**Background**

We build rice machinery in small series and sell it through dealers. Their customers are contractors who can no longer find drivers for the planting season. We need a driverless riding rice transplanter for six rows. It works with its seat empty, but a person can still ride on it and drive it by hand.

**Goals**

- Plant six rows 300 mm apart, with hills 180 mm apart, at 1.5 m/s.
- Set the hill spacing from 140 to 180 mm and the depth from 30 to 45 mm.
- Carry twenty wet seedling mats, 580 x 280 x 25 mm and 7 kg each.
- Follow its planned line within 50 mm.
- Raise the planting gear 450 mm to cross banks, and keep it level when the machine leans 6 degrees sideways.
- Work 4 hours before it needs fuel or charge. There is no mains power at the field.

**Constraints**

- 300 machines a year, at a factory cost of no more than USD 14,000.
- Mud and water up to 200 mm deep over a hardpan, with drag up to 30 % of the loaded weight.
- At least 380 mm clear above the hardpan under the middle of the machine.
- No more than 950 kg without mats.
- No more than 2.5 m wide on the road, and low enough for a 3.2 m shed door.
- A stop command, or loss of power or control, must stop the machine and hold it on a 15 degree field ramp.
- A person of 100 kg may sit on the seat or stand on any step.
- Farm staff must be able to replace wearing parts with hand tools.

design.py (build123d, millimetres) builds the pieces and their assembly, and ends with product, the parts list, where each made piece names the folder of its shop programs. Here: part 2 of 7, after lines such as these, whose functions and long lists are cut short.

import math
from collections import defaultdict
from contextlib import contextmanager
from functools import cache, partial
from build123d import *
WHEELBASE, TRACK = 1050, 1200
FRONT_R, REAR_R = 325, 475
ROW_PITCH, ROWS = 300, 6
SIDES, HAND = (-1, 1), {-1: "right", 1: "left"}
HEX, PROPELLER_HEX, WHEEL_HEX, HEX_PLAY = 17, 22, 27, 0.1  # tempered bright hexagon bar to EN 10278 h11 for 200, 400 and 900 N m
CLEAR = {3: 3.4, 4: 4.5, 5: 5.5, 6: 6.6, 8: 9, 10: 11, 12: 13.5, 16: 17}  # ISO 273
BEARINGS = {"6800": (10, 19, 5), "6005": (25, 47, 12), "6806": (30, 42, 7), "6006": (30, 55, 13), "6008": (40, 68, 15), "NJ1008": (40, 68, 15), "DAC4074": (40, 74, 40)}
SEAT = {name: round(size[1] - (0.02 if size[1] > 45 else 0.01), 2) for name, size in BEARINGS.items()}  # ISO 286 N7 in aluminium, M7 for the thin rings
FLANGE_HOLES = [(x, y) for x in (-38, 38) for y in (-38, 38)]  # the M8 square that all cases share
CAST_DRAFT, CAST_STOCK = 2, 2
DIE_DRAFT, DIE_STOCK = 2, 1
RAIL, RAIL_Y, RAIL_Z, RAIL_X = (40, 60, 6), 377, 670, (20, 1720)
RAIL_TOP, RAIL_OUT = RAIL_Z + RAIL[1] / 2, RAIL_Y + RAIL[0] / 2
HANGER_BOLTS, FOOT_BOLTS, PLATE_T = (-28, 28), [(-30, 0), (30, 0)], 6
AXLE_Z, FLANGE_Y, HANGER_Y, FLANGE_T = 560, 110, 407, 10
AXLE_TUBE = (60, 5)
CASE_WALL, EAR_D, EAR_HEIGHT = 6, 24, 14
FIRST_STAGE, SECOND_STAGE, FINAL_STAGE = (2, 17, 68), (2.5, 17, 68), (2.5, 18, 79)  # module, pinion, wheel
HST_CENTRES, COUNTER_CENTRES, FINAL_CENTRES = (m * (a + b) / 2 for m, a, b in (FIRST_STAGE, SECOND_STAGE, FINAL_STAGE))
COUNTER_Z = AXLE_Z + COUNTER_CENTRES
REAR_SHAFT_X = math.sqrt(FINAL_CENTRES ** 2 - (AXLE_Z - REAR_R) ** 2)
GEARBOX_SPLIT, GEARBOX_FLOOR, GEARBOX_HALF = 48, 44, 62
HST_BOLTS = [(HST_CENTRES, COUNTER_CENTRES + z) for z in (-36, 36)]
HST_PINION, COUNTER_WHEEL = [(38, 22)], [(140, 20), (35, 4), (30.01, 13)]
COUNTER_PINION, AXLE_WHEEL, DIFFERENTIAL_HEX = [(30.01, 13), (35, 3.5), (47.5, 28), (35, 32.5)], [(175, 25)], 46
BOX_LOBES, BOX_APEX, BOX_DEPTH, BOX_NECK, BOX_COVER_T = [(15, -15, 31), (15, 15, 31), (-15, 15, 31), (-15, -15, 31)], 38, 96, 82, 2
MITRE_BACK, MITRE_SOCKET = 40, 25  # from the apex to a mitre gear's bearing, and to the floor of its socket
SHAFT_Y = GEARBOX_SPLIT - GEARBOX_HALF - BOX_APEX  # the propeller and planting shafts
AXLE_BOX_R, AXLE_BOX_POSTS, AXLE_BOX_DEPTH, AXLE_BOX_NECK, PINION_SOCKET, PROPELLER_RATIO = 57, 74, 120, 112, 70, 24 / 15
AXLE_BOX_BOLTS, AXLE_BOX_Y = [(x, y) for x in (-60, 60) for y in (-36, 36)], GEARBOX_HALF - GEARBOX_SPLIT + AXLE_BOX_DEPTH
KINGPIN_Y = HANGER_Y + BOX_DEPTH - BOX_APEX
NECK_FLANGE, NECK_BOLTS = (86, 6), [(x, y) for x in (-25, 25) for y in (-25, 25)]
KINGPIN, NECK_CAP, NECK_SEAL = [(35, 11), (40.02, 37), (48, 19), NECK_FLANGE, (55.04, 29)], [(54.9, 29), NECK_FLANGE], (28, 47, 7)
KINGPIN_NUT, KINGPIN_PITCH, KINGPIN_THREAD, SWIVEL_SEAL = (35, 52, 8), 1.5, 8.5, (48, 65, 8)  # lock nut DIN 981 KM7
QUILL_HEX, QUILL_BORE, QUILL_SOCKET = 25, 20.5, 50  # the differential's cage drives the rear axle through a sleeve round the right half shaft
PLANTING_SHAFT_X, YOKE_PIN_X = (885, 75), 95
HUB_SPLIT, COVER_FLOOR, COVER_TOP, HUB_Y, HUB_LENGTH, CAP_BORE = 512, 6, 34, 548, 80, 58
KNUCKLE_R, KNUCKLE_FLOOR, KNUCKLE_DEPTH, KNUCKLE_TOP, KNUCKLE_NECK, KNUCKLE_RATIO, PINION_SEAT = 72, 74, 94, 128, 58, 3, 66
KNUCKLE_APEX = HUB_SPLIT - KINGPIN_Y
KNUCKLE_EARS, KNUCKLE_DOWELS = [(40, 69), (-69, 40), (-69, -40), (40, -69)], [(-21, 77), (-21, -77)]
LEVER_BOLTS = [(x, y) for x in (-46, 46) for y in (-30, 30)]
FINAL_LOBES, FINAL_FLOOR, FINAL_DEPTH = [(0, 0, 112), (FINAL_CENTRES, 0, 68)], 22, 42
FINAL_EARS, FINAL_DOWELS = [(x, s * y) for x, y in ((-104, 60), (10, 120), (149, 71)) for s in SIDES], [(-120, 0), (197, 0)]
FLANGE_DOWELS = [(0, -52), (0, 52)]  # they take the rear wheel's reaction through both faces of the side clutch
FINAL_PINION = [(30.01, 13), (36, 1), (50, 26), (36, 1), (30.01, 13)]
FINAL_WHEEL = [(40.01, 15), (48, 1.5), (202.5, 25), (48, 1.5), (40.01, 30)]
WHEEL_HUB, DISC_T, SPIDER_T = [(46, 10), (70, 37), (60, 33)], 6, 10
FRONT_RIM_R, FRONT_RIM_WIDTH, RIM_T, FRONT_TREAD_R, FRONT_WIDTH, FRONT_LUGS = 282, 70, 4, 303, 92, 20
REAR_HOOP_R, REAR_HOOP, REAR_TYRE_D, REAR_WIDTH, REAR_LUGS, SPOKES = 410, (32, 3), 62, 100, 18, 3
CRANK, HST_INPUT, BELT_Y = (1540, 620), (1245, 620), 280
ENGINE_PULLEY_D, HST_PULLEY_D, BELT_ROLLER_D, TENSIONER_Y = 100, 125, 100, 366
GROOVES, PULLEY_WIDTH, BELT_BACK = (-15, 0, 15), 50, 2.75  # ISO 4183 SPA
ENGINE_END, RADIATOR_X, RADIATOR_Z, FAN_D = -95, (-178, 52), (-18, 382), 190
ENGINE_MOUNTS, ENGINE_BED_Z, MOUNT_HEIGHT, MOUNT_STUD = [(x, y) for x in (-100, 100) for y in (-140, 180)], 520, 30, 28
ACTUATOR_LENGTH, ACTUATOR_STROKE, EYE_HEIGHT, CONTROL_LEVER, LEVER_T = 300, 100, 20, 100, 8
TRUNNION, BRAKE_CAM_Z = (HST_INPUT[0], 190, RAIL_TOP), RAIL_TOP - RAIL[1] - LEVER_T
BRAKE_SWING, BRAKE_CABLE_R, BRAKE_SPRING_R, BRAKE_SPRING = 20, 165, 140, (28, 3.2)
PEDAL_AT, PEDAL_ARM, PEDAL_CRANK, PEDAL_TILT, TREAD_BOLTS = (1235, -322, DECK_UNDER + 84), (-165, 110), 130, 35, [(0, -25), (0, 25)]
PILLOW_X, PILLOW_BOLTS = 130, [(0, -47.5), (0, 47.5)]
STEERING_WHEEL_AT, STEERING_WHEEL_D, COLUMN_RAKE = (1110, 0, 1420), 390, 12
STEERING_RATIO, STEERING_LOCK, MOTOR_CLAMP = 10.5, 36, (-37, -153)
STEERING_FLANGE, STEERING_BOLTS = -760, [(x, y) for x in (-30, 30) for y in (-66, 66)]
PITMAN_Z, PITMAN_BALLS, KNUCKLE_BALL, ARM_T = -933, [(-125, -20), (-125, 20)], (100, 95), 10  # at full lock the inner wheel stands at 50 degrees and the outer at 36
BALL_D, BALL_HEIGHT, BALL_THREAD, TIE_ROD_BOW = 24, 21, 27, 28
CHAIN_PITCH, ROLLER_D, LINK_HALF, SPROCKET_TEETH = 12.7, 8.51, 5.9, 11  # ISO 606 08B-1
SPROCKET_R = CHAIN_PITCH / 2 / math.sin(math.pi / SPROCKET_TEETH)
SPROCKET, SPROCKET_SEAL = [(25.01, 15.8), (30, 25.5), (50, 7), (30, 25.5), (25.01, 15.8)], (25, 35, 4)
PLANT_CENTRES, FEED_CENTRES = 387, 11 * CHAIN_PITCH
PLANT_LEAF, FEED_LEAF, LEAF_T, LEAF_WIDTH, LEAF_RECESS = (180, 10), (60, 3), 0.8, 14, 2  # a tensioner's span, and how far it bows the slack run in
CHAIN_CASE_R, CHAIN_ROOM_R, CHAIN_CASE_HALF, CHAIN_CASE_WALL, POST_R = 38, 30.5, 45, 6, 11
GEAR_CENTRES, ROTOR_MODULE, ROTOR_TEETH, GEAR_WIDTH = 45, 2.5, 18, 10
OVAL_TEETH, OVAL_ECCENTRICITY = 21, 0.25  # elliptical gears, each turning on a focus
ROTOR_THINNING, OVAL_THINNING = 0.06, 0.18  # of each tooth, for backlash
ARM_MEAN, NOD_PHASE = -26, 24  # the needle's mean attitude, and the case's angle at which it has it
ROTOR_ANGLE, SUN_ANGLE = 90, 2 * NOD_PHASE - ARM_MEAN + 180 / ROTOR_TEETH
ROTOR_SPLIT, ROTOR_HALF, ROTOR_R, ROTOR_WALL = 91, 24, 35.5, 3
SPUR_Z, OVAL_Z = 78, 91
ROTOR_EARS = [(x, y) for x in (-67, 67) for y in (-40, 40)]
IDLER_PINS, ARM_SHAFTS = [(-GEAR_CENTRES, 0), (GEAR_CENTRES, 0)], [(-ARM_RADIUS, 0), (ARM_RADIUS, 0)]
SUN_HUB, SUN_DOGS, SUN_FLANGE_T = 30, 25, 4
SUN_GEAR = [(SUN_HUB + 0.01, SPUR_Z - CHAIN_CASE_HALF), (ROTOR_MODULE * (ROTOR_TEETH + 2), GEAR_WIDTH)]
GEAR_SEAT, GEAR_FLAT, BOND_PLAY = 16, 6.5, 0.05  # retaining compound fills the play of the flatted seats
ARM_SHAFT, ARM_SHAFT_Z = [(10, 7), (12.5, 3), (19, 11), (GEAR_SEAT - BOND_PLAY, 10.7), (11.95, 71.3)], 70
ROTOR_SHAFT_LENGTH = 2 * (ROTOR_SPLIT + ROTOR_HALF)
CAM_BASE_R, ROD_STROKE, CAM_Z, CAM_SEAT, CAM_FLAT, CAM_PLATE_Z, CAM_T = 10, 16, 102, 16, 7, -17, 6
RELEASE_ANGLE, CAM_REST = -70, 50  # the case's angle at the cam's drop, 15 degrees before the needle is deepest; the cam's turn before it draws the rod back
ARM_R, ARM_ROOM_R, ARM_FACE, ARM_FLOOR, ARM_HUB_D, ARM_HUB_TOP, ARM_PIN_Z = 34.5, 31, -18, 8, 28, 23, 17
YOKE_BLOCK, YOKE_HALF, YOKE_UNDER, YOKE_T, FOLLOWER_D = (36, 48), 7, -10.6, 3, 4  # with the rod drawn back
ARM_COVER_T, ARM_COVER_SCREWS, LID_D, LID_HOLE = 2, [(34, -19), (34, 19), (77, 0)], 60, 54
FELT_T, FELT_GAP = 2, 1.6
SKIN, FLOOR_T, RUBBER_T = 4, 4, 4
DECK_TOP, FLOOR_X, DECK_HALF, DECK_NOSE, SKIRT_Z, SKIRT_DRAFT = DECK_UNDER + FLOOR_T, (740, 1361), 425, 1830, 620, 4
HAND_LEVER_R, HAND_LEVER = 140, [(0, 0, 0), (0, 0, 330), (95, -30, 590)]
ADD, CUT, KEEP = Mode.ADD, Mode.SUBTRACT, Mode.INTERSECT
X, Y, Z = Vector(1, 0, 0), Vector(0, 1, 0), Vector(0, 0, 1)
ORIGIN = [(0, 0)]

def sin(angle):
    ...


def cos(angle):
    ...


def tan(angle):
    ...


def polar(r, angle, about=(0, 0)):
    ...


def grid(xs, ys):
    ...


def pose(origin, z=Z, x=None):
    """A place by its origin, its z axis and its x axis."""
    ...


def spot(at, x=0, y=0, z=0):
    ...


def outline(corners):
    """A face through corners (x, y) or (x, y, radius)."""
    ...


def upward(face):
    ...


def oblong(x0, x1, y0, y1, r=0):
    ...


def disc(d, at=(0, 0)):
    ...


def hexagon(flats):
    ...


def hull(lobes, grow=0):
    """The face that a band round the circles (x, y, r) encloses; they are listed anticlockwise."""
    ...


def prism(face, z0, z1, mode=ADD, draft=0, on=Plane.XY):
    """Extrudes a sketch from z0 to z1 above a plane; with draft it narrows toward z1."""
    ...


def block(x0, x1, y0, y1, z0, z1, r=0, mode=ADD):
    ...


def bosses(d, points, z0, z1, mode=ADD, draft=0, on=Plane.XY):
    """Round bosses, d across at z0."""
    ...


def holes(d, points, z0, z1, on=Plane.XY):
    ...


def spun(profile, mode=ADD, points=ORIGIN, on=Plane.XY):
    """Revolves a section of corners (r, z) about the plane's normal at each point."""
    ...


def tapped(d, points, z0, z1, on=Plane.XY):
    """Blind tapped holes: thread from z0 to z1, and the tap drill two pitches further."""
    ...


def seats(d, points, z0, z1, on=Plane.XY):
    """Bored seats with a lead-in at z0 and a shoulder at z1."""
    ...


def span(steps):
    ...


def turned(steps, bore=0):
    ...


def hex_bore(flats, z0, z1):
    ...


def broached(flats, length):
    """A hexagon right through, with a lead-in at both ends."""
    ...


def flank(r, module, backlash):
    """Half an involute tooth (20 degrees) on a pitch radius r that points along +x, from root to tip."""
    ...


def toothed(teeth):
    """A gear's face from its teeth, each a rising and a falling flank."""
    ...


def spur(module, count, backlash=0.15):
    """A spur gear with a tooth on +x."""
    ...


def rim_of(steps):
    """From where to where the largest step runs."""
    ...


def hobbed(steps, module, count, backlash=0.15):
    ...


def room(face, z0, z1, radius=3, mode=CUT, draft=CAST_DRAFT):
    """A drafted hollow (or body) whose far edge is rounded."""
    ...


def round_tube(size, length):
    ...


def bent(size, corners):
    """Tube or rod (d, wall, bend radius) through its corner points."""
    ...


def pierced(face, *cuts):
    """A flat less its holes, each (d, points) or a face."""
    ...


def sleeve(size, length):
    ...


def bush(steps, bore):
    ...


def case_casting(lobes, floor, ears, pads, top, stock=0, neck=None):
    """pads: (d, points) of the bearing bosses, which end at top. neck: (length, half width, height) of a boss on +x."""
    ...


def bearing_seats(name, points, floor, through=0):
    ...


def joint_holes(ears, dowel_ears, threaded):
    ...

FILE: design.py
def hub_seats():
    """The wheel side's bearing, and the mud seal outside it."""
    bearing_seats("6008", ORIGIN, COVER_FLOOR, 52)
    holes(62, ORIGIN, COVER_FLOOR, COVER_TOP - 5)


def knuckle_cover_casting(stock=0):
    return case_casting([(0, 0, KNUCKLE_R)], COVER_FLOOR, KNUCKLE_EARS + KNUCKLE_DOWELS, [(88, ORIGIN)], COVER_TOP, stock)


@cache
def make_knuckle_cover():
    with BuildPart() as p:
        add(knuckle_cover_casting())
        hub_seats()
        joint_holes(KNUCKLE_EARS, KNUCKLE_DOWELS, False)
    return p.part


def final_case_casting(stock=0):
    return case_casting(FINAL_LOBES, FINAL_FLOOR, FINAL_EARS + FINAL_DOWELS, [(88, ORIGIN), (126, [(FINAL_CENTRES, 0)])], FINAL_DEPTH, stock)


@cache
def make_final_case():
    with BuildPart() as p:
        add(final_case_casting())
        bearing_seats("NJ1008", ORIGIN, FINAL_FLOOR, CAP_BORE)
        bearing_seats("6006", [(FINAL_CENTRES, 0)], FINAL_FLOOR, 46)
        holes(8, [(FINAL_CENTRES + x, y) for x, y in FLANGE_HOLES], FINAL_FLOOR, FINAL_DEPTH)
        holes(10, [(FINAL_CENTRES + x, y) for x, y in FLANGE_DOWELS], FINAL_FLOOR, FINAL_DEPTH)
        joint_holes(FINAL_EARS, FINAL_DOWELS, True)
    return p.part


def final_cover_casting(stock=0):
    return case_casting(FINAL_LOBES, COVER_FLOOR, FINAL_EARS + FINAL_DOWELS, [(88, ORIGIN), (72, [(FINAL_CENTRES, 0)])], COVER_TOP, stock)


@cache
def make_final_cover():
    with BuildPart() as p:
        add(final_cover_casting())
        hub_seats()
        bearing_seats("6006", [(FINAL_CENTRES, 0)], COVER_FLOOR)
        holes(46, [(FINAL_CENTRES, 0)], COVER_FLOOR, COVER_TOP - CASE_WALL)
        joint_holes(FINAL_EARS, FINAL_DOWELS, False)
    return p.part


@cache
def make_box_lid():
    with BuildPart() as p:
        block(-50, 50, -50, 50, 0, 12, 12)
        holes(8, FLANGE_HOLES, 0, 12)
    return p.part


@cache
def make_neck_cap():
    """Takes the bevel gear's thrust off the neck bearing's outer ring."""
    with BuildPart() as p:
        turned(NECK_CAP, NECK_SEAL[1])
        holes(CLEAR[6], NECK_BOLTS, *rim_of(NECK_CAP))
    return p.part


def box_cover_flat():
    return pierced(oblong(-49, 49, -49, 49, 11), (CLEAR[8], FLANGE_HOLES))


@cache
def make_box_cover():
    return slab_of(box_cover_flat(), BOX_COVER_T)


@cache
def make_box_plate():
    """Closes the bevel box's mouth against the narrower feed case."""
    return slab_of(pierced(box_cover_flat(), (28, ORIGIN)), BOX_COVER_T)


# ======== Gears and shafts
def gear(steps, module, teeth, flats=HEX):
    with BuildPart() as p:
        turned(steps)
        hobbed(steps, module, teeth)
        broached(flats, span(steps))
    return p.part


@cache
def make_hst_pinion():
    return gear(HST_PINION, FIRST_STAGE[0], FIRST_STAGE[1])


@cache
def make_counter_wheel():
    return gear(COUNTER_WHEEL, FIRST_STAGE[0], FIRST_STAGE[2])


@cache
def make_counter_pinion():
    return gear(COUNTER_PINION, SECOND_STAGE[0], SECOND_STAGE[1])


@cache
def make_axle_wheel():
    return gear(AXLE_WHEEL, SECOND_STAGE[0], SECOND_STAGE[2], DIFFERENTIAL_HEX)


@cache
def make_final_pinion():
    return gear(FINAL_PINION, FINAL_STAGE[0], FINAL_STAGE[1])


@cache
def make_final_wheel():
    return gear(FINAL_WHEEL, FINAL_STAGE[0], FINAL_STAGE[2], WHEEL_HEX)


def mitre(start):
    """A forged bevel gear with a hexagon socket, drawn as its pitch cone about the apex."""
    with BuildPart() as p:
        spun([(0, 20), (19.8, 20), (29.8, 30), (26, 35), (18, 35), (18, MITRE_BACK), (15.005, MITRE_BACK), (15.005, MITRE_BACK + 13), (0, MITRE_BACK + 13)])
        hex_bore(HEX, start, MITRE_BACK + 13)
    return p.part


@cache
def make_mitre_gear():
    return mitre(MITRE_SOCKET)


@cache
def make_through_mitre_gear():
    return mitre(0)


def axle_crown_section(play=0):
    """About the apex: the pitch cone, and the hub with its two taper roller bearings as one ring."""
    end = AXLE_BOX_DEPTH - BOX_APEX
    return [(0, 20.6), (32.7, 20.6), (47.8, 30), (44, 34), (20 + play, 34), (20 + play, 40 - play), (30 + play, 40 - play), (30 + play, end - 6 + play), (20 + play, end - 6 + play), (20 + play, end - 1 + play), (0, end - 1 + play)]


def propeller_pinion_section(play=0):
    end = AXLE_BOX_NECK
    return [(0, 32.8), (20.3, 32.8), (29.8, 48), (24, 52), (17.5 + play, 52), (17.5 + play, 58 - play), (26 + play, 58 - play), (26 + play, end - 8 + play), (17.5 + play, end - 8 + play), (17.5 + play, end), (0, end)]


@cache
def make_axle_bevel_box():
    """About the apex; it is bolted on at -z, and its pinion leaves toward +x."""
    foot, end = -BOX_APEX, AXLE_BOX_DEPTH - BOX_APEX
    with BuildPart() as p:
        bosses(2 * AXLE_BOX_R, ORIGIN, foot, 42)
        for x, y in AXLE_BOX_BOLTS:
            prism(hull([(x / 2, y / 2, 16), (x, y, 11)]), foot, foot + AXLE_BOX_POSTS)
        block(-49, 49, -49, 49, 42, end, 12)
        bosses(70, ORIGIN, 30, AXLE_BOX_NECK, on=Plane.YZ)
        holes(2 * AXLE_BOX_R - 12, ORIGIN, foot + 5, 36)
        holes(62, ORIGIN, 0, 54, Plane.YZ)
        holes(32, ORIGIN, foot, end)
        spun(axle_crown_section(0.05), CUT)
        spun(propeller_pinion_section(0.05), CUT, on=Plane.YZ)
        holes(CLEAR[8], AXLE_BOX_BOLTS, foot, end)
        holes(8, FLANGE_HOLES, end, end - 20)
    return p.part


def axle_crown(flats, socket_end):
    with BuildPart() as p:
        spun(axle_crown_section())
        hex_bore(flats, 0, socket_end)
        holes(QUILL_BORE, ORIGIN, socket_end, AXLE_BOX_DEPTH)
    return p.part


@cache
def make_front_crown_gear():
    return axle_crown(QUILL_HEX, QUILL_SOCKET)


@cache
def make_rear_crown_gear():
    return axle_crown(HEX, 75)


@cache
def make_propeller_pinion():
    with BuildPart() as p:
        spun(propeller_pinion_section())
        hex_bore(PROPELLER_HEX, PINION_SOCKET, AXLE_BOX_NECK)
    return p.part


@cache
def make_bevel_pinion():
    with BuildPart() as p:
        spun([(0, 42), (13.8, 42), (19.3, 58.5), (18, 62), (18, PINION_SEAT), (15.005, PINION_SEAT), (15.005, PINION_SEAT + 13), (0, PINION_SEAT + 13)])
        hex_bore(HEX, 55, PINION_SEAT + 13)
    return p.part


@cache
def make_crown_wheel():
    inner, outer, end = KNUCKLE_APEX - KNUCKLE_FLOOR, KNUCKLE_APEX + COVER_FLOOR, HUB_Y - KINGPIN_Y
    with BuildPart() as p:
        spun([(0, inner - 15), (20.005, inner - 15), (20.005, inner), (24, inner), (24, 14.2), (42, 14.2), (58.5, 19.7), (55, 32), (24, 36), (24, outer), (20.005, outer), (20.005, end), (0, end)])
        hex_bore(WHEEL_HEX, inner - 15, end)
    return p.part


@cache
def make_differential():
    apex = SHAFT_Y - GEARBOX_SPLIT + GEARBOX_FLOOR + 13
    with BuildPart() as p:
        turned([(30.01, 13), (36, 1), (45, 2.15), (42.5, 26.85), (66, 54), (36, 4), (30.01, 13)])  # with a groove to DIN 471
        prism(hexagon(DIFFERENTIAL_HEX), 18, 43)
        bosses(29.5, ORIGIN, apex - 19.5, 0)
        prism(hexagon(QUILL_HEX), apex - QUILL_SOCKET + 0.5, 0)
        holes(QUILL_BORE, ORIGIN, apex - QUILL_SOCKET, 0)
        hex_bore(HEX, 0, 45)
        hex_bore(HEX, 69, 114)
    return p.part


@cache
def make_circlip():
    with BuildPart() as p:
        prism(pierced(disc(52), (42.5, ORIGIN), oblong(0, 30, -2, 2)), 0, 1.75)
    return p.part


def half_shaft_length(side):
    return KINGPIN_Y - MITRE_SOCKET - side * GEARBOX_SPLIT - 12.4


@cache
def make_right_half_shaft():
    return hex_shaft(HEX, half_shaft_length(-1))


@cache
def make_left_half_shaft():
    return hex_shaft(HEX, half_shaft_length(1))


@cache
def make_countershaft():
    return hex_shaft(HEX, GEARBOX_SPLIT + GEARBOX_FLOOR + 13 - SHAFT_Y + MITRE_BACK + 17.5)


@cache
def make_kingpin_shaft():
    return hex_shaft(HEX, AXLE_Z - MITRE_SOCKET - FRONT_R - 55.4)


@cache
def make_propeller_shaft():
    return hex_shaft(PROPELLER_HEX, round(WHEELBASE - REAR_SHAFT_X - 2 * PINION_SOCKET - 0.5))


@cache
def make_rear_cross_shaft():
    return hex_shaft(HEX, 2 * (HANGER_Y + 30))


@cache
def make_planting_shaft():
    front, rear = PLANTING_SHAFT_X
    with BuildPart() as p:
        prism(hexagon(HEX), 0, front - rear)
        holes(6, [(0, front - YOKE_PIN_X)], -HEX, HEX, Plane.XZ)
    return p.part


@cache
def make_front_wheel_shaft():
    return hex_shaft(WHEEL_HEX, HUB_Y + HUB_LENGTH - HUB_SPLIT + KNUCKLE_FLOOR + 15, 12)


@cache
def make_rear_wheel_shaft():
    return hex_shaft(WHEEL_HEX, HUB_LENGTH + span(FINAL_WHEEL), 12)


@cache
def make_hub_washer():
    return washer(13, 37, 3)


@cache
def make_mud_seal():
    with BuildPart() as p:
        spun([(19.55, 3), (22, 3), (22, 5), (29, 5), (29, 0), (31.15, 0), (31.15, 7), (19.55, 7)])
    return p.part


@cache
def make_kingpin():
    with BuildPart() as p:
        turned(KINGPIN)
        holes(22, ORIGIN, 0, span(KINGPIN))
        holes(46, ORIGIN, span(KINGPIN) - 2, span(KINGPIN))  # clears the inner ring of the bearing above
        holes(CLEAR[6], NECK_BOLTS, *rim_of(KINGPIN))
    return p.part


@cache
def make_kingpin_nut():
    bore, d, t = KINGPIN_NUT
    return slab_of(pierced(disc(d), (bore, ORIGIN), *[Rot(0, 0, 90 * k) * oblong(d / 2 - 2, d, -2.5, 2.5) for k in range(4)]), t)


@cache
def make_swivel_seal():
    return lip_seal(*SWIVEL_SEAL)


@cache
def make_neck_seal():
    return lip_seal(*NECK_SEAL)


@cache
def make_grease_cap():
    """Closes a wheel shaft's inboard bore over its end bolt."""
    r = CAP_BORE / 2 + 0.02
    with BuildPart() as p:
        spun([(r - 1.5, -4.5), (r, -4.5), (r, 0), (r + 2, 0), (r + 2, 1.5), (r - 2, 1.5), (r - 3, 9, 4), (0, 9), (0, 7.5), (r - 4.3, 7.5, 2.5), (r - 3.3, 0), (r - 1.5, 0)])
    return p.part


@cache
def make_axle_tube():
    with BuildPart() as p:
        round_tube(AXLE_TUBE, HANGER_Y - FLANGE_Y - 2 * FLANGE_T)
    return p.part


@cache
def make_short_axle_tube():
    return sleeve(AXLE_TUBE, HANGER_Y - AXLE_BOX_Y - 2 * FLANGE_T)


@cache
def make_axle_flange():
    with BuildPart() as p:
        block(-50, 50, -50, 50, 0, FLANGE_T, 12)
        holes(30, ORIGIN, 0, FLANGE_T)
        holes(CLEAR[8], FLANGE_HOLES, 0, FLANGE_T)
    return p.part


@cache
def make_axle_hanger():
    with BuildPart() as p:
        prism(symmetric([(-50, 67, 12), (25, 67, 30), (70, 50, 30), (RAIL_TOP - AXLE_Z, 50, 12)]), 0, FLANGE_T)
        holes(10, FLANGE_DOWELS, 0, FLANGE_T)
        holes(30, ORIGIN, 0, FLANGE_T)
        holes(CLEAR[8], FLANGE_HOLES, 0, FLANGE_T)
        holes(CLEAR[12], grid([RAIL_Z - AXLE_Z], HANGER_BOLTS), 0, FLANGE_T)
    return p.part


# ======== Wheels
@cache
def make_wheel_hub():
    with BuildPart() as p:
        turned(WHEEL_HUB)
        broached(WHEEL_HEX, HUB_LENGTH)
    return p.part


@cache
def make_front_disc():
    with BuildPart() as p:
        bosses(2 * (FRONT_RIM_R - RIM_T) - 0.2, ORIGIN, 0, DISC_T)
        holes(WHEEL_HUB[2][0] + 0.3, ORIGIN, 0, DISC_T)
    return p.part


@cache
def make_front_rim():
    with BuildPart() as p:
        round_tube((2 * FRONT_RIM_R, RIM_T), FRONT_RIM_WIDTH)
    return p.part


def lug(root, tip, base, crest):
    return outline([(root, -base / 2), (tip, -crest / 2, 3), (tip, crest / 2, 3), (root, base / 2)])


@cache
def make_front_tyre():
    half, seat = FRONT_WIDTH / 2, FRONT_RIM_WIDTH / 2
    with BuildPart() as p:
        spun([(FRONT_RIM_R - RIM_T, -seat), (FRONT_RIM_R - RIM_T, 3 - half), (FRONT_TREAD_R, 3 - half, 12), (FRONT_TREAD_R, half - 3, 12), (FRONT_RIM_R - RIM_T, half - 3),
              (FRONT_RIM_R - RIM_T, seat), (FRONT_RIM_R, seat), (FRONT_RIM_R, -seat)])
        add([prism(Rot(0, 0, 180 * k / FRONT_LUGS) * lug(FRONT_RIM_R + 3, FRONT_R, 24, 15), -8 * (-1) ** k, half * (-1) ** k, Mode.PRIVATE) for k in range(2 * FRONT_LUGS)])
    return p.part


def spider_outline():
    reach = REAR_HOOP_R - REAR_HOOP[0] / 2 - 0.05
    corners = [c for k in range(SPOKES) for a in [360 * k / SPOKES] for c in ((*polar(230, a - 9), 300), polar(400, a - 3), polar(400, a + 3), (*polar(230, a + 9), 300), (*polar(105, a + 180 / SPOKES), 110))]
    return upward((outline(corners) & disc(2 * reach)).faces()[0])


def spoke_tips():
    return outline([c for k in range(SPOKES) for a in [360 * k / SPOKES] for c in (polar(230, a - 9), polar(400, a - 3), polar(400, a + 3), polar(230, a + 9))])


@cache
def make_rear_spider():
    with BuildPart() as p:
        prism(spider_outline(), 0, SPIDER_T)
        holes(WHEEL_HUB[2][0] + 0.3, ORIGIN, 0, SPIDER_T)
    return p.part


@cache
def make_rear_hoop():
    with BuildPart() as p:
        Torus(REAR_HOOP_R, REAR_HOOP[0] / 2)
        Torus(REAR_HOOP_R, REAR_HOOP[0] / 2 - REAR_HOOP[1], mode=CUT)
    return p.part


@cache
def make_rear_tyre():
    """Solid rubber round the hoop: narrow lugs and wide paddles by turns."""
    half = REAR_TYRE_D / 2
    with BuildPart() as p:
        spun([(REAR_HOOP_R - half, -23, 18), (REAR_HOOP_R + half + 4, -23, 18), (REAR_HOOP_R + half + 4, 23, 18), (REAR_HOOP_R - half, 23, 18)])
        add([prism(Rot(0, 0, 360 * k / REAR_LUGS) * lug(REAR_HOOP_R - (5, 22)[k % 2], REAR_R, 24, 16), -wide, wide, Mode.PRIVATE) for k in range(REAR_LUGS) for wide in [(27, REAR_WIDTH / 2)[k % 2]]])
        Torus(REAR_HOOP_R, REAR_HOOP[0] / 2 + 0.05, mode=CUT)
        prism(spoke_tips(), -SPIDER_T / 2, SPIDER_T / 2, CUT)
    return p.part


# ======== Bought units of the drive
SIDE_VIEW = Plane((0, 0, 0), X, -Y)  # sketches in x and z; heights run toward -y


def across(face, y0, y1, mode=ADD):
    prism(face, -y0, -y1, mode, on=SIDE_VIEW)


RADIATOR_BOLTS, MUFFLER_BOLTS = [(66, 30), (66, 270)], [(-40, 200), (40, 200)]


@cache
def make_engine():
    foot = ENGINE_BED_Z + MOUNT_HEIGHT - CRANK[1]
    with BuildPart() as p:
        across(outline([(-60, -115, 15), (60, -115, 15), (78, -40), (78, 60), (62, 110), (62, 290), (-62, 290), (-62, 110), (-78, 60), (-78, -40)]), ENGINE_END, 170)  # sump, block and head
        across(oblong(-48, 48, 280, 350, 22), ENGINE_END + 15, 155)  # rocker cover
        across(disc(230, (0, 20)), 195, 245)  # flywheel housing
        across(disc(150), 170, 195)
        across(disc(95, (-105, 200)), ENGINE_END, 10)  # alternator
        across(disc(70, (-105, 70)), 40, 195)  # starter
        across(disc(90, (-88, 320)), -60, 140)  # air cleaner
        across(oblong(55, 85, 175, 225, 8), -70, 130)  # exhaust manifold
        for x, z in RADIATOR_BOLTS:
            across(oblong(x - 22, x + 12, z - 15, z + 15, 6), -175, ENGINE_END + 10)  # radiator brackets
        for _, y in ENGINE_MOUNTS[:2]:
            block(-122, 122, y - 14, y + 14, foot, foot + 8, 8)
        block(-60, 60, ENGINE_MOUNTS[0][1], ENGINE_END, foot, foot + 20)
        holes(CLEAR[10], ENGINE_MOUNTS, foot, foot + 8)
        holes(28, ENGINE_MOUNTS, foot + 8, foot + 60)
        holes(30.1, ORIGIN, -245, -150, SIDE_VIEW)
        holes(8, RADIATOR_BOLTS, 155, 175, SIDE_VIEW)
        holes(8, MUFFLER_BOLTS, 65, 85, Plane.YZ)
    return p.part


@cache
def make_crankshaft():
    with BuildPart() as p:
        turned([(30, 157)])
    return p.part


def fan_centres():
    return [(sum(RADIATOR_X) / 2, sum(RADIATOR_Z) / 2 + s * (FAN_D / 2 + 2)) for s in SIDES]


@cache
def make_radiator():
    """Its fans draw through the right louvres and from under the deck, and blow past the engine, down and to the left."""
    (rear, front), (low, high) = RADIATOR_X, RADIATOR_Z
    with BuildPart() as p:
        across(oblong(rear, front, low, high, 20), -215, -175)
        for x, z in RADIATOR_BOLTS:
            across(oblong(front - 10, x + 12, z - 15, z + 15, 4), -180, -175)
        for centre in fan_centres():
            across(disc(FAN_D, centre), -175, -140)
        bosses(34, [(-70, -192)], high, high + 18)
        add([prism(oblong(rear + 12, front - 12, z, z + 7), 215, 211, Mode.PRIVATE, on=SIDE_VIEW) for z in range(low + 25, high - 25, 15)], mode=CUT)
        holes(CLEAR[8], RADIATOR_BOLTS, 175, 180, SIDE_VIEW)
    return p.part


@cache
def make_muffler():
    with BuildPart() as p:
        block(85, 90, -52, 52, 180, 220)
        bosses(32, [(0, 200)], 90, 135, on=Plane.YZ)
        bosses(36, [(135, 0)], 130, 220)
        across(disc(84, (135, 110)), -110, 110)
        bosses(28, [(150, -70)], -110, 100)
        holes(CLEAR[8], MUFFLER_BOLTS, 85, 90, Plane.YZ)
    return p.part


@cache
def make_engine_mount():
    with BuildPart() as p:
        bosses(40, ORIGIN, 0, MOUNT_HEIGHT)
        bosses(10, ORIGIN, -MOUNT_STUD, MOUNT_HEIGHT + MOUNT_STUD)
    return p.part


def pulley(d, bore):
    r, half = d / 2 + BELT_BACK, PULLEY_WIDTH / 2
    grooves = [c for z in GROOVES for c in ((r, z - 6.4), (r - 13.75, z - 1.67), (r - 13.75, z + 1.67), (r, z + 6.4))]
    with BuildPart() as p:
        spun([(bore / 2, -half), (r, -half), *grooves, (r, half), (bore / 2, half)])
    return p.part


@cache
def make_engine_pulley():
    return pulley(ENGINE_PULLEY_D, 29.98)


@cache
def make_hst_pulley():
    return pulley(HST_PULLEY_D, 19.98)


@cache
def make_drive_belt():
    lobes = [(HST_INPUT[0] - CRANK[0], 0, HST_PULLEY_D / 2), (0, 0, ENGINE_PULLEY_D / 2)]
    path = hull(lobes).outer_wire()
    edge = path.edges().filter_by(GeomType.LINE).sort_by(Axis.Y)[-1]
    out = Z.cross(edge % 0.5)
    with BuildPart() as p:
        sweep(Plane(edge @ 0.5, out * math.copysign(1, out.Y), edge % 0.5) * symmetric([(BELT_BACK - 10, 2.91), (BELT_BACK, 6.35)]), path)
    return p.part


def belt_roller_at():
    """Under the belt's slack run, in x and z from the tensioner's foot."""
    slant = math.degrees(math.asin((HST_PULLEY_D - ENGINE_PULLEY_D) / 2 / (CRANK[0] - HST_INPUT[0])))
    return polar(-190, slant, polar((ENGINE_PULLEY_D + BELT_ROLLER_D) / 2 + BELT_BACK, slant - 90, (-ENGINE_MOUNTS[0][0], CRANK[1] - ENGINE_BED_Z)))


@cache
def make_belt_tensioner():
    edge = BELT_Y + PULLEY_WIDTH / 2 - TENSIONER_Y
    with BuildPart() as p:
        block(-18, 18, edge + 6, 14, 0, 10, 4)
        across(disc(40, (0, 28)), edge + 6, -18)
        across(hull([(*belt_roller_at(), 12), (0, 28, 14)]), edge + 1, edge + 11)
        across(disc(15, belt_roller_at()), edge - PULLEY_WIDTH, edge + 1)
        holes(CLEAR[10], ORIGIN, 0, 10)
    return p.part


@cache
def make_belt_roller():
    return washer(15.1, BELT_ROLLER_D, PULLEY_WIDTH)


@cache
def make_hst():
    """About the front axle's centre line."""
    motor, pump = (HST_CENTRES, COUNTER_CENTRES), (HST_INPUT[0] - WHEELBASE, HST_INPUT[1] - AXLE_Z)
    with BuildPart() as p:
        across(hull([(*motor, 46), (*pump, 55)]), FLANGE_Y, FLANGE_Y + 96)
        across(disc(104, pump), FLANGE_Y + 96, 250)
        across(disc(41.95, motor), FLANGE_Y - 12, FLANGE_Y)
        bosses(36, [(pump[0], TRUNNION[1])], pump[1], TRUNNION[2] - AXLE_Z - 1)
        bosses(66, [(150, pump[1] - 10)], pump[0], pump[0] + 130, on=Plane.YZ)  # filter
        holes(20.1, [(pump[0], TRUNNION[1])], TRUNNION[2] - AXLE_Z - 40, TRUNNION[2] - AXLE_Z)
        holes(22.1, [motor], -FLANGE_Y - 50, 12 - FLANGE_Y, SIDE_VIEW)
        holes(20.1, [pump], -250, -205, SIDE_VIEW)
        holes(CLEAR[8], HST_BOLTS, -FLANGE_Y - 96, -FLANGE_Y, SIDE_VIEW)
    return p.part


@cache
def make_hst_input_shaft():
    with BuildPart() as p:
        turned([(20, 102)])
    return p.part


@cache
def make_hst_output_shaft():
    with BuildPart() as p:
        prism(hexagon(HEX), 0, 22)
        bosses(22, ORIGIN, 22, 93)
        holes(8, ORIGIN, 0, 21)
    return p.part


def lever_shaft():
    with BuildPart() as p:
        bosses(20, ORIGIN, -40, 0)
        block(-6, 6, -6, 6, 0, LEVER_T - 0.5, 2)
        bosses(10, ORIGIN, 0, LEVER_T + 14)
    return p.part


@cache
def make_hst_trunnion():
    return lever_shaft()


@cache
def make_brake_cam():
    return lever_shaft()


@cache
def make_control_lever():
    with BuildPart() as p:
        prism(hull([(0, 0, 18), (HAND_LEVER_R, 0, 13)]), 0, LEVER_T)
        holes(CLEAR[10], [(HAND_LEVER_R, 0)], 0, LEVER_T)
        block(-6.1, 6.1, -6.1, 6.1, 0, LEVER_T, 1.5, CUT)
        holes(8, [(CONTROL_LEVER, 0)], 0, LEVER_T)
    return p.part


@cache
def make_brake_lever():
    return slab_of(pierced(hull([(0, 0, 18), (BRAKE_CABLE_R, 0, 13)]), oblong(-6.1, 6.1, -6.1, 6.1, 1.5), (8, grid([CONTROL_LEVER, BRAKE_SPRING_R], [0])), (6, [(BRAKE_CABLE_R, 0)])), LEVER_T)


@cache
def make_brake_spring():
    """Its eyes lie round two shoulder screws."""
    d, wire = BRAKE_SPRING
    coil, eye = (26, ACTUATOR_LENGTH - 26), 5.05 + wire / 2
    with BuildPart() as p:
        bosses(d, ORIGIN, *coil, on=Plane.YZ)
        holes(d - 2 * wire, ORIGIN, *coil, Plane.YZ)
        for end, x, s in zip(coil, (0, ACTUATOR_LENGTH), SIDES):
            bosses(wire, [(end - s, 0)], wire / 2 - d / 2, d / 2 - wire / 2)
            bosses(0.9 * wire, ORIGIN, x - s * eye, end - s, on=Plane.YZ)
            with Locations((x, 0)):
                Torus(eye, wire / 2, rotation=(0, 0, 90))
    return p.part


def tread_at():
    """In the pedal's plane."""
    return pose((*PEDAL_ARM, LEVER_T / 2), (-sin(PEDAL_TILT), cos(PEDAL_TILT), 0))


@cache
def make_brake_pedal():
    """In x and z about its pivot; its crank reaches through the floor to the brake cable."""
    front, rear = (polar(s * 16, PEDAL_TILT, PEDAL_ARM) for s in (1, -1))
    flat = outline([rear, (-110, 10, 60), (-20, -18, 15), (-11, -PEDAL_CRANK - 12, 9), (11, -PEDAL_CRANK - 12, 9), (22, 16, 18), (-95, 42, 40), front])
    return slab_of(pierced(flat, (10.1, ORIGIN), (6, [(0, -PEDAL_CRANK)])), LEVER_T)


@cache
def make_pedal_boss():
    return bush([(24, EYE_HEIGHT - LEVER_T - 0.3)], 10.1)


@cache
def make_pedal_tread():
    return slab_of(pierced(oblong(-28, 28, -40, 40, 8), (CLEAR[6], TREAD_BOLTS)), FLOOR_T)


@cache
def make_pedal_switch():
    with BuildPart() as p:
        room(oblong(-28, 28, -40, 40, 8), 0, 16, 3, ADD)
        for x in (-16, 0, 16):
            block(x - 2, x + 2, -40, 40, 14, 16, mode=CUT)
        holes(6, TREAD_BOLTS, 0, 10)
    return p.part


@cache
def make_pedal_lug():
    foot = DECK_TOP - PEDAL_AT[2]
    return slab_of(pierced(outline([(-35, foot), (35, foot), (14, 16, 12), (-14, 16, 12)]), (8, ORIGIN)), FLANGE_T)


def actuator_case():
    """The rear eye is at the origin, on z; the rod leaves toward +x."""
    with BuildPart() as p:
        bosses(22, ORIGIN, 0.2, EYE_HEIGHT - 0.2)
        block(0, 30, -8, 8, 2, EYE_HEIGHT - 2)
        prism(hull([(0, 10, 17), (38, 10, 19)]), 28, 62, on=Plane.YZ)
        bosses(36, [(38, 10)], 62, 140, on=Plane.YZ)
        bosses(30, [(0, 10)], 62, 225, on=Plane.YZ)
        holes(18.1, [(0, 10)], 65, 225, Plane.YZ)
        holes(10.1, ORIGIN, 0, EYE_HEIGHT)
    return p.part


def actuator_ram():
    with BuildPart() as p:
        bosses(22, [(ACTUATOR_LENGTH, 0)], 0.2, EYE_HEIGHT - 0.2)
        bosses(18, [(0, 10)], 65 + ACTUATOR_STROKE / 2, ACTUATOR_LENGTH - 5.5, on=Plane.YZ)
        holes(10.1, [(ACTUATOR_LENGTH, 0)], 0, EYE_HEIGHT)
    return p.part


@cache
def make_actuator():
    return actuator_case()


@cache
def make_actuator_rod():
    return actuator_ram()


@cache
def make_roll_actuator():
    return actuator_case()


@cache
def make_roll_actuator_rod():
    return actuator_ram()


@cache
def make_shoulder_screw():
    with BuildPart() as p:
        bosses(16, ORIGIN, EYE_HEIGHT, EYE_HEIGHT + 7)
        bosses(10, ORIGIN, 0, EYE_HEIGHT)
        bosses(8, ORIGIN, -11, 0)
        prism(hexagon(5), EYE_HEIGHT + 3, EYE_HEIGHT + 7, CUT)
    return p.part


@cache
def make_brake():
    with BuildPart() as p:
        across(disc(126), -GEARBOX_HALF, GEARBOX_HALF)
        across(oblong(-72, 72, -48, 48, 12), -GEARBOX_HALF, -42)
        bosses(36, ORIGIN, 40, BRAKE_CAM_Z - AXLE_Z - 1)
        holes(20.1, ORIGIN, BRAKE_CAM_Z - AXLE_Z - 40, BRAKE_CAM_Z - AXLE_Z)
        holes(24, ORIGIN, -GEARBOX_HALF, GEARBOX_HALF, SIDE_VIEW)
        holes(40.1, ORIGIN, -40.1, 40.1, SIDE_VIEW)
        for s, points in zip(SIDES, (FLANGE_HOLES, AXLE_BOX_BOLTS)):
            holes(8, points, s * GEARBOX_HALF, s * 42, SIDE_VIEW)
    return p.part

@cache
def make_brake_hub():
    with BuildPart() as p:
        bosses(40, ORIGIN, -40, 40)
        hex_bore(HEX, -40, 40)
    return p.part


@cache
def make_side_clutch():
    length, slant = HUB_SPLIT - FINAL_DEPTH - HANGER_Y, math.degrees(math.atan2(AXLE_Z - REAR_R, REAR_SHAFT_X))
    with BuildPart() as p:
        spun([(0, 0), (63, 0), (63, 10), (43, 10), (43, length - 10), (63, length - 10), (63, length), (0, length)])
        holes(24, ORIGIN, 0, length)
        holes(70.1, ORIGIN, 4.9, length - 4.9)
        holes(8, FLANGE_HOLES, 0, 10)
        holes(10, [at[::-1] for at in FLANGE_DOWELS], 0, 10)
        holes(10, [polar(y, 90 + s * slant) for _, y in FLANGE_DOWELS for s in SIDES], length - 10, length)
        holes(9.5, [polar(math.hypot(*FLANGE_HOLES[0]), 90 * k) for k in range(4)], length - 10, length)
    return p.part


@cache
def make_side_clutch_hub():
    with BuildPart() as p:
        bosses(70, ORIGIN, 5, 58)
        prism(hexagon(HEX), 58, 120)
        hex_bore(HEX, 5, 30.2)
    return p.part


@cache
def make_planting_clutch():
    """From the bevel box's apex, rearward along z."""
    with BuildPart() as p:
        bosses(54.95, ORIGIN, MITRE_BACK + 13, BOX_NECK)
        block(-55, 42, -42, 42, BOX_NECK, 200, 20)
        bosses(30, [(0, 170)], 42, 80, on=Plane.YZ)  # solenoid
        bosses(36, [(-10, 120)], 42, 62, on=Plane.XZ)  # spacing selector
        holes(44, ORIGIN, MITRE_BACK + 13, 56)
        holes(30.1, ORIGIN, 56, 200)
        holes(50.1, ORIGIN, 109.9, 150.1)
        holes(CLEAR[6], NECK_BOLTS, BOX_NECK, 200)
    return p.part


@cache
def make_clutch_input():
    with BuildPart() as p:
        prism(hexagon(HEX), MITRE_SOCKET + 1, 56)
        bosses(30, ORIGIN, 56, 110)
        bosses(50, ORIGIN, 110, 129.9)
    return p.part


@cache
def make_clutch_output():
    with BuildPart() as p:
        bosses(50, ORIGIN, 130, 150)
        bosses(30, ORIGIN, 150, 205)
        hex_bore(HEX, 164.8, 205)
    return p.part


@cache
def make_pillow_block():
    """UCP204: the shaft runs along x, the foot lies above it."""
    foot = RAIL_TOP - COUNTER_Z
    with BuildPart() as p:
        block(-19, 19, -63, 63, foot - 14, foot, 8)
        bosses(62, ORIGIN, -13, 13, on=Plane.YZ)
        holes(34.1, ORIGIN, -13, 13, Plane.YZ)
        holes(42.1, ORIGIN, -7.1, 7.1, Plane.YZ)
        holes(CLEAR[10], PILLOW_BOLTS, 0, foot)
    return p.part


@cache
def make_pillow_insert():
    with BuildPart() as p:
        bosses(34, ORIGIN, -15, 15)
        bosses(42, ORIGIN, -7, 7)
        hex_bore(HEX, -15, 15)
    return p.part


# ======== Steering
@cache
def make_steering_unit():
    with BuildPart() as p:
        bosses(96, ORIGIN, -885, STEERING_FLANGE)
        block(-48, 48, -80, 80, STEERING_FLANGE, STEERING_FLANGE + 12, 14)
        bosses(84, ORIGIN, STEERING_FLANGE + 12, -610)
        block(-25, 25, 30, 54, -690, -630, 4)  # oil ports
        bosses(36, ORIGIN, -610, -100)
        holes(20.1, ORIGIN, -700, -100)
        holes(36.1, ORIGIN, -885, -701)
        holes(CLEAR[8], STEERING_BOLTS, STEERING_FLANGE, STEERING_FLANGE + 12)
    return p.part


@cache
def make_steering_column():
    with BuildPart() as p:
        bosses(20, ORIGIN, -700, -98)
        prism(hexagon(HEX), -98, -26)
        bosses(12, ORIGIN, -26, -8)
    return p.part


@cache
def make_steering_output():
    with BuildPart() as p:
        bosses(36, ORIGIN, PITMAN_Z + ARM_T, -701.1)
        prism(hexagon(WHEEL_HEX), PITMAN_Z, PITMAN_Z + ARM_T)
        holes(12, ORIGIN, PITMAN_Z, PITMAN_Z + 30)
    return p.part


@cache
def make_steering_motor():
    with BuildPart() as p:
        spun([(18.02, -165), (30, -165), (30, -128), (88, -128, 8), (88, -62, 8), (30.05, -62), (30.05, -100), (18.02, -100)])
        block(26, 60, -22, 22, -160, -128, 5)  # seven-pin socket
        block(-48, -22, -14, 14, -165, -141)
        block(-50, 0, -1, 1, -165, -130, mode=CUT)
        holes(8, [MOTOR_CLAMP], -14, 0, SIDE_VIEW)
        holes(CLEAR[8], [MOTOR_CLAMP], 0, 14, SIDE_VIEW)
    return p.part


@cache
def make_steering_rotor():
    with BuildPart() as p:
        bosses(60, ORIGIN, -98, -55)
        hex_bore(HEX, -98, -55)
    return p.part


@cache
def make_steering_wheel():
    rim = STEERING_WHEEL_D / 2 - 14
    with BuildPart() as p:
        spun([(rim - 14, -14, 13), (rim + 14, -14, 13), (rim + 14, 14, 13), (rim - 14, 14, 13)])
        spun([(0, -55), (36, -55), (52, -35), (52, -12, 6), (20, -12), (20, -25), (0, -25)])
        for angle in (80, 180, 280):
            prism(outline([(42, -42), (rim, -7), (rim, 6), (42, -20)]), -16, 16, on=Rot(0, 0, angle) * SIDE_VIEW.location)
        hex_bore(HEX, -55, -25)
    return p.part


@cache
def make_pitman_arm():
    with BuildPart() as p:
        prism(hull([(0, 0, 30), (*PITMAN_BALLS[1], 17), (*PITMAN_BALLS[0], 17)]), 0, ARM_T)
        prism(hexagon(WHEEL_HEX + 0.2), 0, ARM_T, CUT)
        holes(12, PITMAN_BALLS, 0, ARM_T)
    return p.part


@cache
def make_knuckle_lever():
    """Also holds the swivel bearing's outer ring down. Turned over for the other side."""
    with BuildPart() as p:
        prism(hull([(*LEVER_BOLTS[0], 15), (*LEVER_BOLTS[2], 15), (*KNUCKLE_BALL, 17), (*LEVER_BOLTS[1], 15)]), 0, ARM_T)
        seats(SWIVEL_SEAL[1], ORIGIN, ARM_T, 0)
        holes(CLEAR[8], LEVER_BOLTS, 0, ARM_T)
        holes(12, [KNUCKLE_BALL], 0, ARM_T)
    return p.part


COLUMN = pose(STEERING_WHEEL_AT, (-sin(COLUMN_RAKE), 0, cos(COLUMN_RAKE)))


def tie_rod_ends(side):
    inner = spot(COLUMN, *PITMAN_BALLS[side > 0], PITMAN_Z + ARM_T + BALL_HEIGHT)
    return inner, Vector(WHEELBASE + KNUCKLE_BALL[0], side * (KINGPIN_Y + KNUCKLE_BALL[1]), FRONT_R + KNUCKLE_TOP + ARM_T + BALL_HEIGHT)


@cache
def make_tie_rod():
    """Bowed forward, to pass the kingpin at full lock."""
    length = math.dist(*tie_rod_ends(1))
    ends = [(0, 0), (length, 0)]
    with BuildPart() as p:
        bent((20, 0, 60), short([(0, 0, 5), (90, TIE_ROD_BOW, 5), (length - 90, TIE_ROD_BOW, 5), (length, 0, 5)], 13, 13))
        bosses(35, ends, -6, 17)
        with Locations(*ends):
            Sphere(BALL_D / 2 + 0.08, mode=CUT)
    return p.part


@cache
def make_ball_stud():
    with BuildPart() as p:
        Sphere(BALL_D / 2)
        spun([(0, -5), (6.5, -5), (8, 5 - BALL_HEIGHT), (0, 5 - BALL_HEIGHT)])
        prism(hexagon(22), -BALL_HEIGHT, 5 - BALL_HEIGHT)
        bosses(12, ORIGIN, -BALL_HEIGHT - BALL_THREAD, -BALL_HEIGHT)
    return p.part


# ======== Chain cases
def chain_case_casting(centres, leaf, stock=0):
    """Half a chain case, open at z = 0. A recess in the wall takes the tensioner's ends."""
    ends = [(0, 0), (centres, 0)]
    lobes = [(*end, CHAIN_CASE_R) for end in ends]
    grow = stock * tan(CAST_DRAFT)
    with BuildPart() as p:
        prism(hull(lobes, grow), -stock, CHAIN_CASE_HALF + stock, draft=CAST_DRAFT)
        for x, _ in ends:
            for u, v in FLANGE_HOLES:
                prism(hull([(x + u / 2, v / 2, POST_R + 2), (x + u, v, POST_R)], grow), -stock, CHAIN_CASE_HALF + stock, draft=CAST_DRAFT)
        room(hull(lobes, grow + CHAIN_ROOM_R - CHAIN_CASE_R), -stock, 29, 2)
        room(oblong(31, centres - 31, -27, 27, 10), 29, CHAIN_CASE_HALF - CHAIN_CASE_WALL)
        reach, depth = leaf[0] / 2 + 0.5 + grow, CHAIN_ROOM_R + LEAF_RECESS + grow
        prism(oblong(centres / 2 - reach, centres / 2 + reach, -depth, depth), -stock, LEAF_WIDTH / 2 + 0.2, CUT, CAST_DRAFT)
    return p.part


def chain_case(centres, leaf):
    ends = [(0, 0), (centres, 0)]
    with BuildPart() as p:
        add(chain_case_casting(centres, leaf))
        seats(SEAT["6005"], ends, 29, 41)
        holes(SPROCKET_SEAL[1], ends, 41, CHAIN_CASE_HALF)
        holes(CLEAR[8], [(x + u, v) for x, _ in ends for u, v in FLANGE_HOLES], 0, CHAIN_CASE_HALF)
    return p.part


@cache
def make_chain_case_half():
    return chain_case(PLANT_CENTRES, PLANT_LEAF)


def sprocket_outline(tip):
    """Roller seats with straight flanks, run out to the radius tip."""
    seat, edges, corners = ROLLER_D / 2 + 0.1, [], []
    for k in range(SPROCKET_TEETH):
        arc = [Vector(polar(seat, a, (SPROCKET_R, 0))) for a in (240, 180, 120)]
        out = (tip - arc[0].X) / cos(30)
        gap = [arc[0] + Vector(polar(out, -30)), *arc, arc[2] + Vector(polar(out, 30))]
        gap = [v.rotate(Axis.Z, 360 * k / SPROCKET_TEETH) for v in gap]
        edges += [Edge.make_line(*gap[:2]), Edge.make_three_point_arc(*gap[1:4]), Edge.make_line(*gap[3:])]
        corners.append((gap[0], gap[-1]))
    return upward(Face(Wire(edges + [Edge.make_line(a[1], b[0]) for a, b in zip(corners, corners[1:] + corners[:1])])))


@cache
def make_sprocket():
    low = span(SPROCKET[:2])
    with BuildPart() as p:
        turned(SPROCKET)
        prism(pierced(disc(60), sprocket_outline(25)), low, low + SPROCKET[2][1], CUT)
        broached(HEX, span(SPROCKET))
    return p.part


def chain_loop(centres, bow, r):
    """The face inside a run of radius r round both sprockets, whose slack side is bowed in."""
    slant = 2 * math.degrees(math.atan(2 * bow / centres))
    near, far = polar(r, slant - 90), polar(r, -slant - 90, (centres, 0))
    return upward(Face(Wire([Edge.make_line((centres, r), (0, r)), Edge.make_three_point_arc((0, r), (-r, 0), near),
                             Edge.make_three_point_arc(near, (centres / 2, bow - r), far), Edge.make_three_point_arc(far, (centres + r, 0), (centres, r))])))


def chain(centres, bow):
    """Drawn as a band: side plates, and the rollers as a web outside the teeth."""
    loop = partial(chain_loop, centres, bow)
    with BuildPart() as p:
        prism(pierced(loop(SPROCKET_R + LINK_HALF), loop(SPROCKET_R - LINK_HALF)), -7, 7)
        prism(loop(SPROCKET[2][0] / 2 + 0.02), -3.9, 3.9, CUT)
    return p.part


def leaf_foot():
    """How far from the chain's middle line a tensioner's ends bear on the drafted wall."""
    return CHAIN_ROOM_R + LEAF_RECESS - LEAF_WIDTH / 2 * tan(CAST_DRAFT)


def tensioner_leaf(length, bow):
    """A bow of spring steel, as the chain holds it down."""
    rise = leaf_foot() - SPROCKET_R - LINK_HALF + bow - LEAF_T
    arcs = [Edge.make_three_point_arc((-length / 2, y), (0, rise + y), (length / 2, y)) for y in (0, LEAF_T)]
    return slab_of(upward(Face(Wire(arcs + [Edge.make_line((s * length / 2, 0), (s * length / 2, LEAF_T)) for s in SIDES]))), LEAF_WIDTH)


@cache
def make_chain_tensioner():
    return tensioner_leaf(*PLANT_LEAF)


@cache
def make_feed_chain_tensioner():
    return tensioner_leaf(*FEED_LEAF)


def lip_seal(bore, d, t):
    """Drawn a little into its shaft and its seat."""
    return washer(bore - 0.4, d + 0.3, t)


@cache
def make_sprocket_seal():
    return lip_seal(*SPROCKET_SEAL)


@cache
def make_planting_chain():
    return chain(PLANT_CENTRES, PLANT_LEAF[1])


def hex_shaft(flats, length, thread=0):
    with BuildPart() as p:
        prism(hexagon(flats), 0, length)
        if thread:
            tapped(thread, ORIGIN, 0, 2.5 * thread)
            tapped(thread, ORIGIN, length, length - 2.5 * thread)
    return p.part


@cache
def make_rotor_shaft():
    return hex_shaft(HEX, ROTOR_SHAFT_LENGTH, 8)


def washer(bore, d, t):
    with BuildPart() as p:
        bosses(d, ORIGIN, 0, t)
        holes(bore, ORIGIN, 0, t)
    return p.part


@cache
def make_wide_washer():
    return washer(8.4, 24, 2)


# ======== Rotary cases
def flatted(d, low, high):
    """A round with flats at x = low and x = high."""
    return upward((disc(d) & oblong(low, high, -d, d)).faces()[0])


@cache
def make_sun_flange():
    with BuildPart() as p:
        block(-49, 49, -49, 49, 0, SUN_FLANGE_T, POST_R)
        prism(Rot(0, 0, SUN_ANGLE) * oblong(0.01 - SUN_DOGS / 2, SUN_DOGS / 2 - 0.01, -SUN_HUB / 2 - 0.1, SUN_HUB / 2 + 0.1, 6.5), 0, SUN_FLANGE_T, CUT)
        holes(CLEAR[8], FLANGE_HOLES, 0, SUN_FLANGE_T)
    return p.part


@cache
def make_sun_gear():
    with BuildPart() as p:
        turned(SUN_GEAR)
        hobbed(SUN_GEAR, ROTOR_MODULE, ROTOR_TEETH, ROTOR_THINNING)
        for s in SIDES:
            block(s * SUN_DOGS / 2, s * SUN_HUB, -SUN_HUB, SUN_HUB, 0, SUN_FLANGE_T, mode=CUT)
        holes(20.5, ORIGIN, 0, span(SUN_GEAR))
    return p.part


@cache
def make_idler_gear():
    top = OVAL_Z - SPUR_Z + GEAR_WIDTH
    with BuildPart() as p:
        prism(spur(ROTOR_MODULE, ROTOR_TEETH, ROTOR_THINNING), 0, GEAR_WIDTH)
        bosses(22, ORIGIN, GEAR_WIDTH, OVAL_Z - SPUR_Z)
        prism(flatted(GEAR_SEAT - BOND_PLAY, -GEAR_SEAT, GEAR_FLAT), OVAL_Z - SPUR_Z, top)
        holes(8.05, ORIGIN, 0, top)
    return p.part


def oval_outline():
    """Involute teeth at even steps along an ellipse whose focus is the origin; the near end, with a tooth, is on +x."""
    a, e, fine = GEAR_CENTRES / 2, OVAL_ECCENTRICITY, 3600
    b = a * math.sqrt(1 - e * e)
    rate = lambda t: math.hypot(a * sin(t), b * cos(t))
    run = [0]
    for k in range(fine):
        run.append(run[-1] + rate((k + 0.5) * 360 / fine) * math.tau / fine)
    teeth = []
    for k in range(OVAL_TEETH):
        t = min(range(fine), key=lambda i: abs(run[i] - run[-1] * k / OVAL_TEETH)) * 360 / fine
        r, out = rate(t) ** 3 / (a * b), Vector(b * cos(t), a * sin(t)).normalized()
        centre = Vector(a * (cos(t) - e), b * sin(t)) - out * r
        half = flank(r, run[-1] / OVAL_TEETH / math.pi, OVAL_THINNING)
        teeth.append([[centre + out * x + Z.cross(out) * s * y for x, y in half] for s in (1, -1)])
    return toothed(teeth)


@cache
def make_oval_gear():
    with BuildPart() as p:
        prism(oval_outline(), 0, GEAR_WIDTH)
        prism(Rot(0, 0, ARM_MEAN - NOD_PHASE) * flatted(GEAR_SEAT, -GEAR_SEAT, GEAR_FLAT + BOND_PLAY / 2), 0, GEAR_WIDTH, CUT)
    return p.part


def rotor_casting(hubs, stock=0):
    """Half a rotary case, open at z = 0; hubs: (d, points, height of the face)."""
    lobes = [(*p, ROTOR_R) for p in ARM_SHAFTS]
    grow, floor = stock * tan(DIE_DRAFT), ROTOR_HALF - ROTOR_WALL
    with BuildPart() as p:
        prism(hull(lobes, grow), -stock, ROTOR_HALF, draft=DIE_DRAFT)
        fillet(p.edges().group_by(Axis.Z)[-1], 4)
        bosses(15 + 2 * grow, ROTOR_EARS, -stock, 10, draft=DIE_DRAFT)
        room(hull(lobes, grow - ROTOR_WALL), -stock, floor, 1.5)
        for d, points, face in hubs:
            bosses(d, points, floor, face, draft=3)
    return p.part


def inner_rotor_casting(stock=0):
    face = ROTOR_SPLIT - SPUR_Z
    with BuildPart() as p:
        add(rotor_casting([(50, ORIGIN, face + 1), (16, IDLER_PINS, face + 0.3), (27, ARM_SHAFTS, face + 1)], stock))
        bosses(37, ORIGIN, face + 1, ROTOR_HALF, CUT, 3)
        bosses(15, ARM_SHAFTS, face + 1, ROTOR_HALF - 2.5, CUT, 4)
    return p.part


def outer_rotor_casting(stock=0):
    face = OVAL_Z + GEAR_WIDTH + 0.3 - ROTOR_SPLIT
    with BuildPart() as p:
        add(rotor_casting([(30, ORIGIN + ARM_SHAFTS, face), (20, IDLER_PINS, face)], stock))
        bosses(16, ORIGIN + ARM_SHAFTS, face, ROTOR_HALF, CUT, 3)
    return p.part


@cache
def make_inner_rotor_case():
    face = ROTOR_SPLIT - SPUR_Z + 1
    with BuildPart() as p:
        add(inner_rotor_casting())
        seats(SEAT["6806"], ORIGIN, face, face + BEARINGS["6806"][2])
        seats(SEAT["6800"], ARM_SHAFTS, face, face + BEARINGS["6800"][2])
        holes(8, IDLER_PINS, 0, ROTOR_HALF)
        holes(5, ROTOR_EARS, 0, 10)
    return p.part


@cache
def make_outer_rotor_case():
    with BuildPart() as p:
        add(outer_rotor_casting())
        hex_bore(HEX, 0, ROTOR_HALF)
        for x, y in ARM_SHAFTS:
            prism(Pos(x, y) * hexagon(HEX + HEX_PLAY), 0, ROTOR_HALF, CUT)
        holes(8, IDLER_PINS, 0, ROTOR_HALF)
        holes(CLEAR[5], ROTOR_EARS, 0, 10)
    return p.part


@cache
def make_arm_shaft():
    with BuildPart() as p:
        turned(ARM_SHAFT)
        block(GEAR_FLAT, GEAR_SEAT, -GEAR_SEAT, GEAR_SEAT, 0, span(ARM_SHAFT[:4]), mode=CUT)
        holes(4, [(0, ROW_PITCH / 2 + ARM_PIN_Z - ARM_SHAFT_Z)], -8, 8, Plane.XZ)
    return p.part


def cam_levels():
    """From the cam's inner end: its shoulder on the rotary case, the lid's face, and the seat of the cam plate."""
    return ROTOR_SPLIT + ROTOR_HALF - CAM_Z, ROW_PITCH / 2 + ARM_FACE - ARM_COVER_T - FELT_GAP - CAM_Z, ROW_PITCH / 2 + CAM_PLATE_Z - CAM_Z


@cache
def make_cam():
    """Fast in the rotary case: the arm shaft's bush, the lid of the arm's chamber, and the spigot of the cam plate."""
    shoulder, lid, seat = cam_levels()
    with BuildPart() as p:
        prism(hexagon(HEX + HEX_PLAY + 0.03), 0, shoulder)
        bosses(24, ORIGIN, shoulder, lid - 4)
        bosses(LID_D, ORIGIN, lid - 4, lid)
        bosses(2 * CAM_BASE_R - 1, ORIGIN, lid, seat)
        prism(flatted(CAM_SEAT - BOND_PLAY, -CAM_SEAT, CAM_FLAT), seat, seat + CAM_T)
        holes(12, ORIGIN, 0, seat + CAM_T)
    return p.part


def cam_timing():
    """From the spigot's flat, which faces the rotor shaft, to the drop."""
    return arm_attitude(RELEASE_ANGLE) - RELEASE_ANGLE


@cache
def make_cam_plate():
    """A rest, half a turn that draws the rod back, a dwell through the pick and the way down, and an undercut drop on +x. Turned over for the other side."""
    low, high = CAM_BASE_R, CAM_BASE_R + ROD_STROKE
    root, start, top = polar(low, -18), polar(low, CAM_REST), polar(high, CAM_REST + 180)
    rise = polar((low + high) / 2, CAM_REST + 90, polar(ROD_STROKE / 2, CAM_REST + 180))
    edges = [Edge.make_three_point_arc(root, (low, 0), start), Edge.make_three_point_arc(start, rise, top), Edge.make_three_point_arc(top, (0, -high), (high, 0)), Edge.make_line((high, 0), root)]
    face = upward(Face(Wire(edges)))
    drop = face.edges().filter_by(GeomType.LINE)[0]
    return slab_of(pierced(face.fillet_2d(0.6, drop.vertices()), Rot(0, 0, -cam_timing()) * flatted(CAM_SEAT, -CAM_SEAT, CAM_FLAT + BOND_PLAY / 2)), CAM_T)


def yoke_screw():
    return [(sum(YOKE_BLOCK) / 2, 0)]
